# Locking C-clamp pliers

**Who and why**
- Welders and joiners need a third hand that holds flanges, bars and boards while they tack, drill or glue.
- They work from the edge, often over a raised lip, with one hand free.

**What it must do**
- Clamp any thickness from 0 to 75 mm.
- Reach 60 mm in from the edge at every thickness.
- Clear a 30 mm lip on either face of a flange up to 10 mm thick.
- Sit flat on faces up to 8° out of parallel. Average pressure on the work: 5 MPa at most.
- Clamp with 1.8 kN for no more than 300 N of hand force.
- Stay shut when the hand lets go, and keep its setting for the next piece.
- Release with one finger, 80 N at most, at full clamping force.
- Open at least 20 mm beyond the clamped thickness without a new setting.

**Limits**
- Length: fits a 350 mm tool tray at any setting.
- Mass: 850 g at most.
- Life: 20,000 closures.
- Surroundings: damp workshops, grit, weld spatter, drops onto concrete. No red rust after 24 h of neutral salt spray to ISO 9227.

**Business**
- 100,000 a year.
- Works cost: 5.50 € at most, packed.
- The maker presses sheet-steel hand tools. Its largest press is 250 t, and it has no forge.
- Assembly is bench work, so few different small parts, please.

**Design reasoning**

## What the clamp has to carry

I size the parts for 2 kN, a little above the 1.8 kN asked. Thin work is the worst case, because the clamping force then acts furthest from the jaw pivot: 106 mm. The moment on the moving jaw is 2 kN × 106 mm = 212 N·m.

The other cases are the full gap, where reach is shortest, and release under full load.

## Reach sets the jaws

At 75 mm of work, with 12.5 mm of pad on each side, the pad rivets stand 100 mm apart. The frame's front edge takes up about 26 mm ahead of the pivot. So the pad radius must be at least √((60 + 26)² + 50²) = 99.5 mm. I choose 106.5 mm. Both jaws are deep C shapes, to pass over the lip.

## Holding without the hand

| Option | At this size | Verdict |
|---|---|---|
| Ratchet at the moving jaw | A 1 mm tooth 35.6 mm from the pivot moves the pad 3 mm, so the force depends on where the work falls between two teeth | Loses |
| Screw alone | Strong, but takes many turns for every piece and a second hand | Loses |
| Toggle, with a screw to set the gap | One squeeze; force peaks as the toggle straightens | Chosen |

The moving handle turns on the jaw 35.6 mm from the jaw pivot. A link joins the handle to the screw's tip. Handle pivot to link rivet is 29.8 mm, and the link is 72.5 mm long.

When locked on thin work, the toggle's line passes 27.9 mm from the jaw pivot. The link carries 212 / 0.0279 = 7.6 kN, and the jaw pivot about 8.6 kN. With the handle only 25 mm from the jaw pivot, the link would carry about 10.8 kN, so I keep the longer arm.

The toggle stops 0.75 mm past its dead centre. The link's lug lands on the release lever's nose, and the nose on the handle's floor. Spring-back in the jaws holds it there.

## Setting and opening

An M8 × 1.25 screw moves the link's end. About 30 mm of travel covers locked gaps from 0 to 84 mm. Its lead angle is 3.2°, so it does not turn under thrust. All 12 mm of thread in the frame stay engaged at 84 mm.

A spring opens the jaw and keeps the link on the screw. It pulls 8 + 1.05 × 4 = 12 N at its shortest and 35 N at its longest. It is wound from stainless wire, which is about 14% softer than plain spring wire: 28 coils would give only 0.9 N/mm, so it has 24. Opening ends when a nose on the link meets the end of the slot in the handle's floor, 26 mm or more beyond the locked gap.

## Fixing the jaw that must not rock

The fixed jaw pulls on its frame with 2 kN × 86 mm = 172 N·m.

| Option | At this size | Verdict |
|---|---|---|
| Two rivets 12 mm apart | 14 kN each, or about 520 MPa of bearing in 2.5 mm cheeks | Loses |
| Tongue brazed between the cheeks, with one rivet | 172 N·m × 13 mm / 37,000 mm⁴ = 60 MPa in the braze | Chosen |

Copper braze also survives the hardening that follows. The jaw's heel rests on the frame's back and shares the load.

## Cost and mass shape the handles

A solid 14 × 14 × 145 mm moving handle weighs 220 g, against under 90 g for a 2 mm channel. That difference alone would pass 850 g. A channel also houses the link and the lever.

The screw needs a nut. A turned, threaded tube would add 100,000 machined parts a year, so the cost aim decides for a neck rolled from the frame's own sheet. Its seam is brazed in the same pass as the jaw.

The jaws could be forged, but there is no forge. Blanked from 6 mm plate, each needs about 390 mm × 6 mm × 550 MPa = 1.3 MN, well within 250 t.

## Pieces

| Piece | Material | Process and what it asks |
|---|---|---|
| Fixed handle | 16MnCr5, 2.5 mm | Blanked, pressed, lips and neck rolled, brazed, tapped, case-hardened; even wall |
| Both jaws | 42CrMo4, 6 mm | Blanked, drilled, hardened to 45 HRC; one thickness, rounded corners |
| Moving handle | 16MnCr5, 2 mm | Blanked, pressed, pierced, case-hardened; walls open upward |
| Release lever | 16MnCr5, 1.5 mm | As the moving handle |
| Toggle link | C45, 6 mm | Blanked, drilled, hardened |
| Swivel pads (2) | DC01, 2 mm | Progressive die, case-hardened; soft enough to fold tightly |
| Adjusting screw | 23MnB4 | Headed, thread and knurl rolled, hardened |
| Shoulder rivets (6) | 23MnB4 | Cold headed, spun at assembly |

These are all nickel-chrome plated against damp. Bought parts are the spring, a 3 × 10 spring pin to ISO 8752, both in stainless steel, and a 3 mm DIN 660 rivet for the lever.

## Rivets that leave the joints free

Each shoulder rivet is 6.5 mm with a 5.5 mm tail. The shoulder meets the far wall, so spinning the tail cannot pinch the fork. Shear in the tail is 4.3 kN / 23.8 mm² = 180 MPa. The pads' ears match the moving handle's fork, so two rivet lengths serve six places.

## Pads that lie flat

The jaw tip is an arc of 10.4 mm radius about the pad's rivet, and the foot bears directly on it. The tip's hole is 7.3 mm, so the rivet stays out of the load path. The flat foot covers about 500 mm²: 2 kN / 500 mm² = 4 MPa. Each pad rocks through 52°.

## Order of assembly

1. Pin the fixed jaw in the frame and braze; tap, harden and plate; set its rivet.
2. Fit the lever, link, guide pin, moving jaw and one pad to the moving handle.
3. Slide the link's end behind the frame's lips, swing the jaw between the cheeks and set the pivot rivet.
4. Fit the other pad, the spring and the screw. Grease the pivots, the thread and the link's seat.

## Check against the brief

The lever's greater leverage, the wider finger room and the stronger pad asked for below are not yet in the model that follows. All three must be settled before it is released for tooling.

| Target | Verdict |
|---|---|
| 0 to 75 mm | Met: 0 to 84 mm |
| Reach 60 mm | Met: about 65 mm at 84 mm of work, 78 mm on thin work |
| 30 mm lip | Met: about 38 mm at the tighter jaw |
| 8° out of parallel | Met: about 10° of tilt left at 75 mm |
| 5 MPa | Met: 4 MPa average at 2 kN |
| 1.8 kN | Not shown: the pads decide, and their core may yield from about 1.7 kN (see below). To be tested once that is settled |
| 300 N hand force | To be tested: estimated 290 N at 2 kN when greased. Missed dry, at about 480 N. The life test must show how often it needs grease to stay under 300 N; will the buyer accept that upkeep? |
| Stays shut, keeps setting | To be tested under knocks; 0.75 mm past centre, 3.2° lead |
| 80 N release | Missed: estimated 85 to 110 N at 2 kN, and up to about 100 N at 1.8 kN. The lever needs 110 / 80 = 1.4 times its leverage, which lifts its locked tail. That leaves 110 / 1.4 = 79 N on an estimate, so the new lever must be measured both greased and dry |
| Opens 20 mm further | Met: 26 mm at the least |
| 350 mm tray | Met: about 308 mm at the widest setting |
| 850 g | Met: 740 g, calculated |
| 20,000 closures | To be tested |
| Grit, weld spatter, drops onto concrete | Not shown: try the screw and joints with grit and spatter on them, and drop the clamp both open and locked |
| 24 h salt spray | To be tested: the spring and the spring pin are of stainless steel, as blackened ones would likely rust. The spray test must also cover the shoulder rivets, whose plating can crack when their tails are spun |
| 5.50 € | Not costed; the rolled neck, shared rivets and pressed parts serve it. Parts, plating, assembly and packing must be added up before tooling |

Weak spots I accept:
- The link's round end touches the flat screw tip along a line and will bed in.
- The screw has no end stop and can be wound right out.

Two I do not accept. The pad's soft core may yield from about 1.7 kN if its hard case is not counted, and 1.8 kN is asked. The pad needs thicker or stronger sheet, unless a sum that counts the case shows that it holds.

The other is finger room: between the locked lever's tail and the upper handle there is only about 12 mm, so closing the handles can pinch a finger. The tails of the lower handle and the lever must be bent further away until a gloved finger fits; the wider grip is to be tried.

design.py (build123d, millimetres) builds the pieces and their assembly, and ends with product, the parts list, where each made piece names the folder of its shop programs. Its other words: bodies: what moves as one, the first standing still; joins: how the copies of a body hold; joints: a tree, each at 0 in the pose drawn; after: joints that move first; holds_by: the pair that keeps a setting, or hand, or load; stops: copies that meet at the end of a range; loops: pins that close a linkage; followers: pushed along until they touch; springs: their two ends; order: each copy with the way it comes from, and how far; show: about six seconds of the product at work; stands: false if it is held, hung or bolted down; set: formed after fitting; yearly: how many are made in a year; spec: the ratings, loads, sizes and flows of such a product; turn: leaves its place by turning.

FILE: design.py
"""Locking C-clamp pliers with swivel pads, 11 inch class."""
from bisect import bisect
from math import atan2, cos, degrees, dist, hypot, radians, sin, sqrt

from build123d import *


# All is drawn in the plane of the jaws: origin on the jaw pivot, x along the screw. Outlines are corners (x, y, radius).
JAW_T, LINK_T, FRAME_T, HANDLE_T, LEVER_T, PAD_T = 6, 6, 2.5, 2, 1.5, 2  # thicknesses
SIDE_PLAY, CHEEK_PLAY, HOLE_PLAY = 0.2, 0.1, 0.2  # the cheeks' play is also the fixed jaw's braze gap
PIVOT_D, TAIL_D, PIN_D = 6.5, 5.5, 3  # shoulder rivets, which carry up to 8.6 kN, and the lever's DIN 660 rivet
HEAD_SIZE, HEAD_R, HEAD_H = 5, 0.875, 0.6  # the shoulder rivets have the heads of DIN 660 size 5; radius and height are shares of the size
PIVOT_HOLE, TAIL_HOLE, PIN_HOLE = PIVOT_D + HOLE_PLAY, TAIL_D + HOLE_PLAY / 2, PIN_D + HOLE_PLAY
JAW_PIVOT, JAW_RIVET, HANDLE_PIVOT = (0, 0), (-19.3, 9.5), (7.3, -34.8)
FLOOR = -127.1

# Jaws. Both have the same tip, drawn about its rivet; the pad's foot bears on its arc and stops on its flats.
PAD_REACH, FIXED_PAD_AT, MOVING_PAD_AT, JAW_OPEN = 106.5, 176, 216, 27
SPRING_HOLE, SPRING_HOLE_D = (6.5, -19.3), 5
TIP_HOLE = 7.3  # oversize, so that the load passes from foot to tip and not through the hems
TIP = [(-11.5, -7.4, 2), (1.6, -11.35, 10.4), (10.7, -5.4, 2)]
FIXED_TONGUE = [(-28.5, 1.5, 3), (-12, 1.5, 4), (-8, 18.7, 4)]  # brazed between the cheeks
FIXED_ARM = [(-99.8, 19, 30), (-98.5, 38.5, 13), (-43, 43.3, 11), (-31.8, 18, 30), *FIXED_TONGUE,
             (12, 18.3, 1), (7, 24.7, 5), (-7, 32.5, 35), (-35.5, 67.3, 20), (-111.7, 53.5, 20)]
MOVING_BOSS = [(-20, -11, 4), (-10, -4, 6), (-8, 9, 8), (9, 9, 8)]  # between the cheeks
MOVING_EYE = [(12.2, -29, 3), (18.5, -32, 6), (16.5, -42, 6), (11.1, -44.5, 3)]  # a lobe behind the handle's rivet, inside the fork
MOVING_ARM = [(-65.3, -80.7, 11), (-13.3, -58.8, 13), *MOVING_BOSS, *MOVING_EYE, (7.7, -74.5, 16), (-63.5, -102.3, 21)]

# Swivel pad, drawn about its rivet
PAD_L, PAD_W, PAD_H, PAD_CORNER = 29, 24, 12.5, 5
EAR_W, EAR_TOP, HEM_R, EAR_BEND_R = 18.5, 6, 1, 1
FIXED_PAD_TILT, MOVING_PAD_TILT = 7, 212

# Adjusting screw
THREAD_D, PITCH, AXIS_Y = 8, 1.25, 6.5  # ISO metric M8; 6G and 6e, which leave room for the plating
SHANK_L, THREAD_L, CORE_D, TIP_CHAMFER = 55, 53, 7.2, 0.8
KNOB_D, KNOB_L, KNOB_R, KNURLS, KNURL_DEPTH, KNURL_TWIST = 16, 9, 2, 24, 0.25, 45

# Fixed handle. Rows are (x, bottom, top, half width) of its outside
CHEEK, BARREL, LIPS_GAP, TAP_D = JAW_T / 2 + CHEEK_PLAY + FRAME_T, 8.2, LINK_T + 2 * SIDE_PLAY, 6.8
JAW_SLOT_END, LIPS_FROM, LIPS_SHUT, TAPER_FROM, NECK_FROM, TAPER_END, HANDLE_END = -4, 70, 78, 116, 124.5, 127, 136.5
NECK, NECK_EDGE, SEAM = TAP_D / 2 + FRAME_T, 1, 0.3  # the neck is the handle's own sheet, rolled to the tap's core size
FIXED_ROWS = [(-36, -28, 19.4, CHEEK), (JAW_SLOT_END, -28, 18.6, CHEEK), (9, -28, 18.3, CHEEK), (26, -25, 16.6, 7.7), (63, -11, 14.9, BARREL),
              (LIPS_FROM, -4.5, 14.7, BARREL), *[(x, AXIS_Y - BARREL, AXIS_Y + r, r) for x, r in ((LIPS_SHUT, BARREL), (TAPER_FROM, BARREL), (120.5, 7.4))],
              (TAPER_END, 1.2, 11.9, 5.3)]
CHEEK_EDGE = [(HANDLE_END, 21, 0), (-32.5, 21, 0), (-29, 2, 40), (-19.5, -19, 13), (28, -7.3, 120), (LIPS_FROM, -3.1, 0)]
FIXED_SIDE = CHEEK_EDGE + [(HANDLE_END, -3.1, 0)]
TAB_ROOT, TAB_L, TAB_W, TAB_R, TAB_ANGLE = (55, 13.8), 9.5, 3, 3, -45  # lanced spring anchor

# Moving handle, drawn about its pivot with x toward the tail
HANDLE_TURN, HANDLE_L, LINK_PIVOT, LEVER_PIVOT = -37, 145, (27.5, 11.6), (84, 10.3)
FORK, GRIP = JAW_T / 2 + SIDE_PLAY + HANDLE_T, 7
FLOOR_FROM = LINK_PIVOT[0]  # ahead of the link's rivet the floor is slotted, to let the jaw's back in at wide settings
HANDLE_ROWS = [(-10, -25, 32, FORK), (11, -7.8, 32, FORK), (22, -2.6, 32, FORK), (35, 1.2, 32, FORK), (60, 4, 32, GRIP),
               (72, 3.8, 32, GRIP), (100, -1.2, 32, GRIP), (124, -4.6, 32, GRIP), (148, -6.4, 32, GRIP)]
HANDLE_SIDE = [(-9.7, 3.7, 7), (-3.5, -10.1, 7), (7.9, -3.7, 0.5), (11.1, -9, 0), (FLOOR_FROM - 0.5, 0.1, 0), (36, 1, 0), (HANDLE_L, -9, 0),
               (HANDLE_L, -2.6, 2), (120, 1.4, 90), (86, 14, 50), (74, 15, 60), (54, 19.2, 90), (29, 19.3, 28)]

# Release lever, drawn like the moving handle
NOSE, NOSE_HALF, LEVER_HALF, PADDLE = 63, 3.8, GRIP - HANDLE_T - SIDE_PLAY, 6
LEVER_ROWS = [(58, 12.2, 30, NOSE_HALF), (68, 9.8, 30, NOSE_HALF), (81, 5.8, 30, LEVER_HALF), (106, 0.4, 30, LEVER_HALF), (126, 0, 30, PADDLE), (148, -2.2, 30, PADDLE)]
LEVER_SIDE = [(NOSE, -4, 0), (HANDLE_L, -4, 0), (HANDLE_L, 3.8, 5), (116, 4.8, 60), (84, 14.8, 20), (74, 14.5, 5), (70, 12.5, 4), (NOSE, 12.9, 0.5)]

# Toggle link, drawn about its rivet with x toward the screw
LINK_L, LINK_R = 72.5, 4.8  # round end
GUIDE_D, GUIDE_L = 3, 10
LINK_NOSE = [(-11, 5.4, 3), (-11.6, -2.2, 2), (-6.1, -1.1, 3), (-3.5, -7.2, 5)]  # stops the opening on the end of the handle's slot
LUG = [(25.5, -7.3, 5), (29, -15, 3), (37.6, -17.3, 2), (40, -8.8, 9)]
NOTCH = [(39.5, 5.4, 2), (37, 1.3, 4.5), (30, 1.3, 4.5), (27.5, 5.4, 2)]
LINK_EDGE = [*LINK_NOSE, (10, -8.3, 30), *LUG, (LINK_L + LINK_R, -4.3, LINK_R), (LINK_L + LINK_R, LINK_R, LINK_R), *NOTCH]

# Extension spring, as sold for locking pliers: a long hook passes round the jaw, a loop round the tab
WIRE, SPRING_D, COILS, SPRING_FREE, SPRING_RATE, INITIAL_TENSION = 0.9, 7, 24, 44, 1.05, 8  # N/mm and N
HOOK_L, HOOK_LEG, HOOK_END, HOOK_HALF, HOOK_R, HOOK_SEAT, SPRING_TO = 15.6, 6, 3.5, 3.7, 1.2, 1.8, (61.8, 11.4)


def placed(corners, at, turn, flip=1):
    """Points turned about their origin and moved to a place."""
    c, s = cos(radians(turn)), sin(radians(turn))
    return [(at[0] + flip * x * c - y * s, at[1] + flip * x * s + y * c, *r) for x, y, *r in corners]


def bearing(a, b):
    return degrees(atan2(b[1] - a[1], b[0] - a[0]))


FIXED_PAD, MOVING_PAD = (placed([(PAD_REACH, 0)], JAW_PIVOT, a)[0] for a in (FIXED_PAD_AT, MOVING_PAD_AT))
FIXED_JAW = placed(TIP, FIXED_PAD, 0) + FIXED_ARM
MOVING_JAW = placed(TIP, MOVING_PAD, 180 + JAW_OPEN, -1) + MOVING_ARM
TOGGLE, LEVER_PIN = placed([LINK_PIVOT, LEVER_PIVOT], HANDLE_PIVOT, HANDLE_TURN)
LINK_END = (TOGGLE[0] + sqrt(LINK_L**2 - (AXIS_Y - TOGGLE[1]) ** 2), AXIS_Y)
SPRING_FROM = placed([(HOOK_SEAT, 0)], SPRING_HOLE, bearing(SPRING_HOLE, SPRING_TO))[0]
LINK_TURN, SPRING_L = bearing(TOGGLE, LINK_END), dist(SPRING_FROM, SPRING_TO)
EAR_OUT, FOOT_HALF = JAW_T / 2 + SIDE_PLAY + PAD_T, PAD_W / 2 - PAD_T - HEM_R


def outline(corners):
    with BuildSketch(mode=Mode.PRIVATE) as face:
        with BuildLine():
            FilletPolyline([c[:2] for c in corners], radius=[c[2] for c in corners], close=True)
        make_face()
    return face.sketch


def blend(rows, x):
    """Bottom, top and half width at x, on curves that pass through the rows and never overshoot them."""
    rates = [[(v - u) / (b[0] - a[0]) for u, v in zip(a, b)] for a, b in zip(rows, rows[1:])]
    slopes = [rates[0], *([2 * p * q / (p + q) if p * q > 0 else 0 for p, q in zip(a, b)] for a, b in zip(rates, rates[1:])), rates[-1]]
    k = bisect([r[0] for r in rows[1:-1]], x)
    h = rows[k + 1][0] - rows[k][0]
    t = (x - rows[k][0]) / h
    return [a + (b - a) * t * t * (3 - 2 * t) + h * t * (1 - t) * (p * (1 - t) - q * t) for a, b, p, q in zip(rows[k], rows[k + 1], slopes[k], slopes[k + 1])][1:]


def hull(rows, wall=0, sections=64):
    """A body along x, round above and below; with a wall, the room inside it."""
    with BuildPart(mode=Mode.PRIVATE) as body:
        for k in range(sections):
            x = rows[0][0] + (rows[-1][0] - rows[0][0]) * k / (sections - 1)
            walls = [wall * hypot(1, min(abs(b - a), 0.4)) for a, b in zip(blend(rows, x - 0.5), blend(rows, x + 0.5))]
            bottom, top, half = (v + way * w for v, w, way in zip(blend(rows, x), walls, (1, -1, -1)))
            with BuildSketch(Plane.YZ.offset(x)), Locations(((bottom + top) / 2, 0)):
                SlotOverall(max(top - bottom, 2 * half + 0.1), 2 * half)
        loft()
    return body.part


def channel(rows, side, wall):
    """A pressed channel: a hollow hull, trimmed to its side view."""
    with BuildPart(mode=Mode.PRIVATE) as part:
        add(hull(rows))
        extrude(outline(side), 20, both=True, mode=Mode.INTERSECT)
        add(hull(rows, wall), mode=Mode.SUBTRACT)
    return part.part


def rivet_holes(*places):
    """In a fork: the rivet's shank passes the near wall, and its shoulder bears on the far one."""
    with Locations(*places):
        Hole(TAIL_HOLE / 2)
        Cylinder(PIVOT_HOLE / 2, 20, align=(Align.CENTER, Align.CENTER, Align.MIN), mode=Mode.SUBTRACT)


def slot(end, length, width):
    """Across the middle of a channel, forward from the point end."""
    with Locations(end):
        Box(length, 20, width, align=(Align.MAX, Align.CENTER, Align.CENTER), mode=Mode.SUBTRACT)


def spring_tab():
    with BuildPart(mode=Mode.PRIVATE) as tab:
        with BuildSketch():
            with BuildLine():
                root = JernArc(TAB_ROOT, (1, 0), TAB_R, TAB_ANGLE)
                PolarLine(root @ 1, TAB_L - root.length, TAB_ANGLE)
            trace(line_width=FRAME_T)
        extrude(amount=TAB_W / 2, both=True)
    return tab.part


def fixed_channel(rows, side):
    """The fixed handle's channel with its rivet holes, the slot for the jaw and the spring's tab."""
    with BuildPart(mode=Mode.PRIVATE) as part:
        add(channel(rows, side, FRAME_T))
        slot((JAW_SLOT_END, 15), 40, JAW_T + 1.5 * CHEEK_PLAY)
        rivet_holes(JAW_PIVOT, JAW_RIVET)
        slot((TAB_ROOT[0] + TAB_L, TAB_ROOT[1]), TAB_L, TAB_W)
        add(spring_tab())
    return part.part


def make_fixed_handle():
    with BuildPart() as handle:
        add(fixed_channel(FIXED_ROWS, FIXED_SIDE))
        slot((NECK_FROM, -5), 63, LIPS_GAP)  # the gap between the lips guides the link
        with BuildSketch(), Locations((0, AXIS_Y)):
            add(outline([(NECK_FROM, 0, 0), (HANDLE_END, 0, 0), (HANDLE_END, NECK, NECK_EDGE), (NECK_FROM, NECK, 0)]))
        revolve(axis=Axis((0, AXIS_Y, 0), (1, 0, 0)))
        with BuildSketch(Plane.YZ.offset(TAPER_END)), Locations((AXIS_Y - NECK, 0)):  # the brazed seam
            RegularPolygon(SEAM, 4)
        extrude(amount=HANDLE_END - TAPER_END, mode=Mode.SUBTRACT)
        with Locations(Plane.YZ.offset(HANDLE_END)), Locations((AXIS_Y, 0)):
            Hole(THREAD_D / 2, HANDLE_END - TAPER_FROM)
    return handle.part


def make_fixed_jaw():
    with BuildPart() as jaw:
        extrude(outline(FIXED_JAW), JAW_T / 2, both=True)
        with Locations(JAW_RIVET):
            Hole(PIVOT_HOLE / 2)
        with Locations(FIXED_PAD):
            Hole(TIP_HOLE / 2)
    return jaw.part


def make_moving_jaw():
    with BuildPart() as jaw:
        extrude(outline(MOVING_JAW), JAW_T / 2, both=True)
        with Locations(JAW_PIVOT, HANDLE_PIVOT):
            Hole(PIVOT_HOLE / 2)
        with Locations(MOVING_PAD):
            Hole(TIP_HOLE / 2)
        with Locations(SPRING_HOLE):
            Hole(SPRING_HOLE_D / 2)
    return jaw.part


def make_moving_handle():
    with BuildPart() as handle:
        add(channel(HANDLE_ROWS, HANDLE_SIDE, HANDLE_T))
        slot((FLOOR_FROM, 0), 40, JAW_T + 1.5 * SIDE_PLAY)
        rivet_holes((0, 0), LINK_PIVOT)
        with Locations(LEVER_PIVOT):
            Hole(PIN_HOLE / 2)
    return handle.part


def make_release_lever():
    with BuildPart() as lever:
        add(channel(LEVER_ROWS, LEVER_SIDE, LEVER_T))
        with Locations(LEVER_PIVOT):
            Hole(PIN_HOLE / 2)
    return lever.part


def make_toggle_link():
    with BuildPart() as link:
        extrude(outline(LINK_EDGE), LINK_T / 2, both=True)
        Hole(PIVOT_HOLE / 2)
        with Locations((LINK_L, 0)):
            Hole(GUIDE_D / 2)
    return link.part


def make_guide_pin():
    with BuildPart() as pin:
        Cylinder(GUIDE_D / 2, GUIDE_L)
        Hole(0.3 * GUIDE_D)
    return pin.part


def make_swivel_pad():
    """A foot with two arms, each hemmed back over it and turned up into an ear."""
    foot, ear = PAD_T / 2 - PAD_H, EAR_OUT - PAD_T / 2
    back = foot + PAD_T + 2 * HEM_R
    with BuildPart() as pad:
        with BuildSketch(Plane.ZY):
            with BuildLine():
                Line((0, foot), (FOOT_HALF, foot))
                TangentArc((FOOT_HALF, foot), (FOOT_HALF, back), tangent=(1, 0))
                FilletPolyline((FOOT_HALF, back), (ear, back), (ear, EAR_TOP), radius=EAR_BEND_R + PAD_T / 2)
                mirror(about=Plane.YZ)
            trace(line_width=PAD_T)
        extrude(amount=EAR_W / 2, both=True)
        with BuildSketch(), Locations((0, EAR_TOP - PAD_L / 2)):
            SlotOverall(PAD_L, EAR_W, rotation=90)
            Rectangle(EAR_W, PAD_H)
        extrude(amount=PAD_W, both=True, mode=Mode.INTERSECT)
        with BuildSketch(Plane.XZ.offset(-foot)):
            RectangleRounded(PAD_L, 2 * FOOT_HALF, PAD_CORNER)
        extrude(amount=PAD_T / 2, both=True)
        rivet_holes((0, 0))
    return pad.part


def make_adjusting_screw():
    thread, core, knob, top = THREAD_D / 2, CORE_D / 2, KNOB_D / 2, SHANK_L + KNOB_L
    with BuildPart() as screw:
        with BuildSketch(Plane.XZ):
            add(outline([(0, 0, 0), (thread - TIP_CHAMFER, 0, 0), (thread, TIP_CHAMFER, 0), (thread, THREAD_L, 0), (core, THREAD_L, 0),
                         (core, SHANK_L, 0.5), (knob, SHANK_L, KNOB_R), (knob, top, KNOB_R), (0, top, 0)]))
        revolve()
        with BuildSketch(mode=Mode.PRIVATE) as teeth:  # diamond knurl: a star twisted each way
            Polygon(*[placed([(knob + 0.05 - k % 2 * KNURL_DEPTH, 0)], (0, 0), 180 * k / KNURLS)[0] for k in range(2 * KNURLS)], align=None)
        with BuildSketch(mode=Mode.PRIVATE) as ring:
            Circle(KNOB_D)
            add(teeth.sketch, mode=Mode.SUBTRACT)
        for twist in (KNURL_TWIST, -KNURL_TWIST):
            add(Pos(0, 0, SHANK_L) * Solid.extrude_linear_with_rotation(ring.face(), (0, 0, 0), (0, 0, KNOB_L), twist), mode=Mode.SUBTRACT)
    return screw.part


def make_spring():
    """As stretched, along z from the hook's bar to the end of the loop."""
    r = (SPRING_D - WIRE) / 2
    height = SPRING_L - HOOK_L - 2 * r - WIRE
    with BuildPart() as spring:
        with BuildLine() as wire:
            hook = FilletPolyline((-HOOK_HALF, 0, HOOK_END), (-HOOK_HALF, 0, 0), (HOOK_HALF, 0, 0), (HOOK_HALF, 0, HOOK_LEG), radius=HOOK_R)
            coil = Helix(height / COILS, height, r, center=(0, 0, HOOK_L), mode=Mode.PRIVATE).rotate(Axis.Z, 45)
            add(coil)
            loop = ThreePointArc((-r, 0, SPRING_L - r), (0, 0, SPRING_L), (r, 0, SPRING_L - r))
            Spline((HOOK_HALF, 0, HOOK_LEG), (r, 0, HOOK_L - 1.5), coil @ 0, tangents=((0, 0, 1), coil % 0))
            Spline(coil @ 1, (-0.5 * r, 0.85 * r, SPRING_L - 2 * r - 0.3), loop @ 0, tangents=(coil % 1, (0, 0, 1)))
        with BuildSketch(Plane.XY.offset(HOOK_END)), Locations((-HOOK_HALF, 0)):
            Circle(WIRE / 2)
        sweep(path=wire.wire())
    return spring.part


def rivet(shank, size=HEAD_SIZE):
    """A round-head rivet as set: its shank by corners (r, z) from z = 0 down, and the DIN 660 heads of a size."""
    rim, high, grip = HEAD_R * size, HEAD_H * size, -shank[-1][1]
    with BuildPart() as part:
        with BuildSketch(Plane.XZ):
            with BuildLine():
                Line((0, high), (0, -grip - high))
                Polyline((rim, 0), *shank, (rim, -grip))
                TangentArc((0, high), (rim, 0), tangent=(1, 0))
                TangentArc((0, -grip - high), (rim, -grip), tangent=(1, 0))
            make_face()
        revolve()
    return part.part


def shouldered(grip, wall):
    """The shoulder keeps the fork open while the tail is spun over the far wall."""
    return [(PIVOT_D / 2, 0), (PIVOT_D / 2, wall - grip), (TAIL_D / 2, wall - grip), (TAIL_D / 2, -grip)]


def make_frame_rivet():
    return rivet(shouldered(2 * CHEEK, FRAME_T))


def make_handle_rivet():
    """Also for the pads, whose forks are as wide and as thick."""
    return rivet(shouldered(2 * FORK, HANDLE_T))


def at(point, turn=0, side=0):
    """A place in the plane of the jaws, which stands upright."""
    return Rot(90, 0, 0) * Pos(point[0], point[1] - FLOOR, side) * Rot(0, 0, turn)


def spot(point):
    return [point[0], 0, point[1] - FLOOR]


if __name__ == "__main__":
    pad, frame_rivet, handle_rivet = make_swivel_pad(), make_frame_rivet(), make_handle_rivet()
    lever_rivet = rivet([(PIN_D / 2, 0), (PIN_D / 2, -2 * GRIP)], PIN_D)
    lying = Rot(0, 90, 0)
    assembly = Compound(children=[
        at(JAW_PIVOT) * make_fixed_handle(),  # Fixed handle-1
        at(JAW_PIVOT) * make_fixed_jaw(),  # Fixed jaw-1
        at(JAW_PIVOT) * make_moving_jaw(),  # Moving jaw-1
        at(HANDLE_PIVOT, HANDLE_TURN) * make_moving_handle(),  # Moving handle-1
        at(HANDLE_PIVOT, HANDLE_TURN) * make_release_lever(),  # Release lever-1
        at(TOGGLE, LINK_TURN) * make_toggle_link(),  # Toggle link-1
        at(LINK_END) * make_guide_pin(),  # Guide pin-1
        at(FIXED_PAD, FIXED_PAD_TILT) * pad,  # Swivel pad-1
        at(MOVING_PAD, MOVING_PAD_TILT) * pad,  # Swivel pad-2
        at(LINK_END) * Pos(LINK_R, 0) * lying * make_adjusting_screw(),  # Adjusting screw-1
        at(SPRING_FROM, bearing(SPRING_FROM, SPRING_TO)) * lying * make_spring(),  # Spring-1
        *[at(p, side=CHEEK) * frame_rivet for p in (JAW_RIVET, JAW_PIVOT)],  # Frame rivet
        *[at(p, side=FORK) * handle_rivet for p in (HANDLE_PIVOT, TOGGLE)],  # Handle rivet
        *[at(p, side=EAR_OUT) * handle_rivet for p in (FIXED_PAD, MOVING_PAD)],  # Pad rivet
        at(LEVER_PIN, side=GRIP) * lever_rivet,  # Lever rivet-1
    ])

# Motion, in degrees. LOCKED is 0.75 mm past dead centre; SHUT and WIDE turn the screw to locked gaps of 0 and 84 mm, which open to 34 and 110.
LOCKED, COCKED, SHUT, WIDE = 58.2, 13.7, 1505, -7260
FIXED_ROCK, MOVING_ROCK = (-24.5, 27.5), (-39.5, 12.5)
CLAMP_N, HAND_N = 2000, 300
LEVEL = {"fixed pad": -4.2, "moving pad": -2.7}
ACROSS, PLATED = [0, -1, 0], "chrome"

product = {
    "name": "Locking C-clamp pliers with swivel pads",
    "yearly": 100000,
    "stands": False,

    "pieces": {
        "Fixed handle": {"folder": "fixed_handle", "material": "case-hardening steel 16MnCr5", "finish": PLATED, "set": True,  # lips and neck are rolled in
                         "threads": [{"male": False, "d": THREAD_D, "pitch": PITCH, "from": [NECK_FROM, AXIS_Y, 0], "to": [HANDLE_END, AXIS_Y, 0]}]},
        "Fixed jaw": {"folder": "fixed_jaw", "material": "alloy steel 42CrMo4", "finish": PLATED},
        "Moving jaw": {"folder": "moving_jaw", "material": "alloy steel 42CrMo4", "finish": PLATED},
        "Moving handle": {"folder": "moving_handle", "material": "case-hardening steel 16MnCr5", "finish": PLATED},
        "Release lever": {"folder": "release_lever", "material": "case-hardening steel 16MnCr5", "finish": PLATED},
        "Toggle link": {"folder": "toggle_link", "material": "steel C45", "finish": PLATED},
        "Guide pin": {"bought": f"spring pin ISO 8752 {GUIDE_D} x {GUIDE_L}", "material": "stainless steel 1.4310", "finish": "stainless steel", "grams": 0.35},
        "Swivel pad": {"folder": "swivel_pad", "material": "steel DC01", "finish": PLATED},
        "Adjusting screw": {"folder": "adjusting_screw", "material": "bolt steel 23MnB4", "finish": PLATED,
                            "threads": [{"male": True, "d": THREAD_D, "pitch": PITCH, "from": [0, 0, 0], "to": [0, 0, THREAD_L]}]},
        "Spring": {"bought": f"extension spring {WIRE} x {SPRING_D} x {SPRING_FREE} with long hook, {SPRING_RATE} N/mm, initial tension {INITIAL_TENSION} N",
                   "material": "stainless steel 1.4310", "finish": "stainless steel", "grams": 2.5},
        "Frame rivet": {"folder": "frame_rivet", "material": "bolt steel 23MnB4", "finish": PLATED, "set": True},
        "Handle rivet": {"folder": "handle_rivet", "material": "bolt steel 23MnB4", "finish": PLATED, "set": True},
        "Pad rivet": {"folder": "handle_rivet", "material": "bolt steel 23MnB4", "finish": PLATED, "set": True},
        # Named by its grip as set; it is bought as DIN 660 3 x 18
        "Lever rivet": {"bought": f"RIVET {PIN_D}x{2 * GRIP:g}", "finish": PLATED},
    },
    "bodies": {
        "frame": ["Fixed handle-1", "Fixed jaw-1", "Frame rivet-1", "Frame rivet-2"],
        "jaw": ["Moving jaw-1"],
        "handle": ["Moving handle-1", "Handle rivet-1", "Handle rivet-2", "Lever rivet-1"],
        "link": ["Toggle link-1", "Guide pin-1"],
        "lever": ["Release lever-1"],
        "screw": ["Adjusting screw-1"],
        "fixed pad": ["Swivel pad-1", "Pad rivet-1"],
        "moving pad": ["Swivel pad-2", "Pad rivet-2"],
    },
    "joins": [
        ["Fixed jaw-1", "Fixed handle-1", "braze"],  # copper, in the furnace pass that also fills the neck's seam
        ["Guide pin-1", "Toggle link-1", "press"],
        *[[f"Frame rivet-{k}", "Fixed handle-1", "stake"] for k in (1, 2)],
        *[[f"Handle rivet-{k}", "Moving handle-1", "stake"] for k in (1, 2)],
        *[[f"Pad rivet-{k}", f"Swivel pad-{k}", "stake"] for k in (1, 2)],
    ],
    "joints": [
        {"name": "jaw", "type": "hinge", "on": "frame", "moves": "jaw", "at": spot(JAW_PIVOT), "axis": ACROSS, "range": [-26.6, 39]},
        {"name": "seat", "type": "turn-slide", "on": "frame", "moves": "link", "at": spot(LINK_END), "axis": [1, 0, 0], "about": ACROSS,
         "range": {"slide": [-6, 25.5], "turn": [-30, 5]}},
        {"name": "squeeze", "type": "hinge", "on": "link", "moves": "handle", "at": spot(TOGGLE), "axis": ACROSS, "range": [0, LOCKED]},
        {"name": "release", "type": "hinge", "on": "handle", "moves": "lever", "at": spot(LEVER_PIN), "axis": ACROSS, "range": [0, COCKED]},
        # The working range. A turn beyond SHUT springs the jaws for full force on thin work; beyond WIDE the screw comes right out
        {"name": "adjust", "type": "screw", "on": "frame", "moves": "screw", "at": spot(LINK_END), "axis": [-1, 0, 0], "pitch": PITCH,
         "range": [WIDE, SHUT], "after": {"squeeze": LOCKED, **LEVEL}},
        {"name": "fixed pad", "type": "hinge", "on": "frame", "moves": "fixed pad", "at": spot(FIXED_PAD), "axis": ACROSS, "range": FIXED_ROCK, "holds_by": "load"},
        {"name": "moving pad", "type": "hinge", "on": "jaw", "moves": "moving pad", "at": spot(MOVING_PAD), "axis": ACROSS, "range": MOVING_ROCK, "holds_by": "load"},
    ],
    "stops": [
        {"joint": "squeeze", "at": 0, "between": ["Toggle link-1", "Moving handle-1"]},  # at every setting; it also keeps the guide pin behind the lips
        {"joint": "squeeze", "at": LOCKED, "between": ["Toggle link-1", "Release lever-1"]},
        *[{"joint": "release", "at": a, "between": ["Release lever-1", "Moving handle-1"]} for a in (0, COCKED)],
        {"joint": "adjust", "at": SHUT, "between": ["Swivel pad-1", "Swivel pad-2"]},
        *[{"joint": "fixed pad", "at": a, "between": ["Swivel pad-1", "Fixed jaw-1"]} for a in FIXED_ROCK],
        *[{"joint": "moving pad", "at": a, "between": ["Swivel pad-2", "Moving jaw-1"]} for a in MOVING_ROCK],
    ],
    # The second is no ball joint: the spring and the clamping force press the link's round end on the screw's flat tip and the channel's roof
    "loops": [{"between": ["jaw", "handle"], "at": spot(HANDLE_PIVOT), "axis": ACROSS},
              {"between": ["screw", "link"], "at": spot(LINK_END), "axis": [1, 0, 0], "type": "ball"}],
    # Locking, the lug pushes the lever's nose down; releasing, a finger on the tail drives the lever, and it lifts the lug
    "followers": [{"joint": "release", "between": ["Release lever-1", "Toggle link-1"], "toward": -1}],
    "springs": [{"copy": "Spring-1", "from": ["jaw", spot(SPRING_FROM)], "to": ["frame", spot(SPRING_TO)]}],
    "order": [
        {"put": ["Fixed handle-1"]},
        {"put": ["Fixed jaw-1"], "from": [0, 0, 1], "travel": 30},  # pinned in a fixture; brazed, hardened and plated before the rest goes on
        {"put": ["Frame rivet-1"], "from": ACROSS, "travel": 30},
        {"group": "moving side", "steps": [
            {"put": ["Moving handle-1"]},
            {"put": ["Release lever-1"], "from": [0.6, 0, 0.8], "travel": 30},
            {"put": ["Lever rivet-1"], "from": ACROSS, "travel": 30},
            {"put": ["Toggle link-1"], "from": [0.6, 0, 0.8], "travel": 30},
            {"put": ["Handle rivet-2"], "from": ACROSS, "travel": 30},
            {"put": ["Guide pin-1"], "from": ACROSS, "travel": 15},
            {"put": ["Moving jaw-1"], "from": [-1, 0, 0], "travel": 30},
            {"put": ["Handle rivet-1"], "from": ACROSS, "travel": 30},
            {"put": ["Swivel pad-2"], "from": [-0.5, 0, 0.85], "travel": 25},
            {"put": ["Pad rivet-2"], "from": ACROSS, "travel": 30}]},
        {"put": ["@moving side"], "turn": {"at": spot(LINK_END), "axis": ACROSS, "angle": 20}, "path": [[-20, 0, 0], [-7, 0, -5], [0, 0, -30]]},
        {"put": ["Frame rivet-2"], "from": ACROSS, "travel": 30},
        {"put": ["Swivel pad-1"], "from": [0, 0, -1], "travel": 25},
        {"put": ["Pad rivet-1"], "from": ACROSS, "travel": 30},
        {"put": ["Spring-1"], "from": [0.7, 0, -0.7], "travel": 10},  # hung on the tab, then stretched and hooked through the jaw
        {"put": ["Adjusting screw-1"], "from": [1, 0, 0], "travel": 50},  # thread, tip, link end and pivots are greased
    ],
    "spec": {
        "size": [280, None, None],
        "grams": 740,
        "work": [{"drive": "squeeze", "by": "hand", "out": "jaw", "travel": 17}],
        "loads": [{"on": "Swivel pad-1", "newtons": CLAMP_N, "way": [0, 0, 1]},
                  {"on": "Swivel pad-2", "newtons": CLAMP_N, "way": [sin(radians(JAW_OPEN)), 0, -cos(radians(JAW_OPEN))]},
                  {"joint": "squeeze", "newtons": HAND_N}],
    },
    "show": [
        {"move": {"adjust": SHUT, "squeeze": 0, **LEVEL}, "seconds": 1.5},
        {"move": {"squeeze": LOCKED}, "seconds": 1.5},
        {"move": {"squeeze": LOCKED}, "seconds": 0.7},
        {"move": {"squeeze": 0}, "seconds": 1.5},
        {"move": {"adjust": 0, "squeeze": 0, "fixed pad": 0, "moving pad": 0}, "seconds": 1},
    ],
}
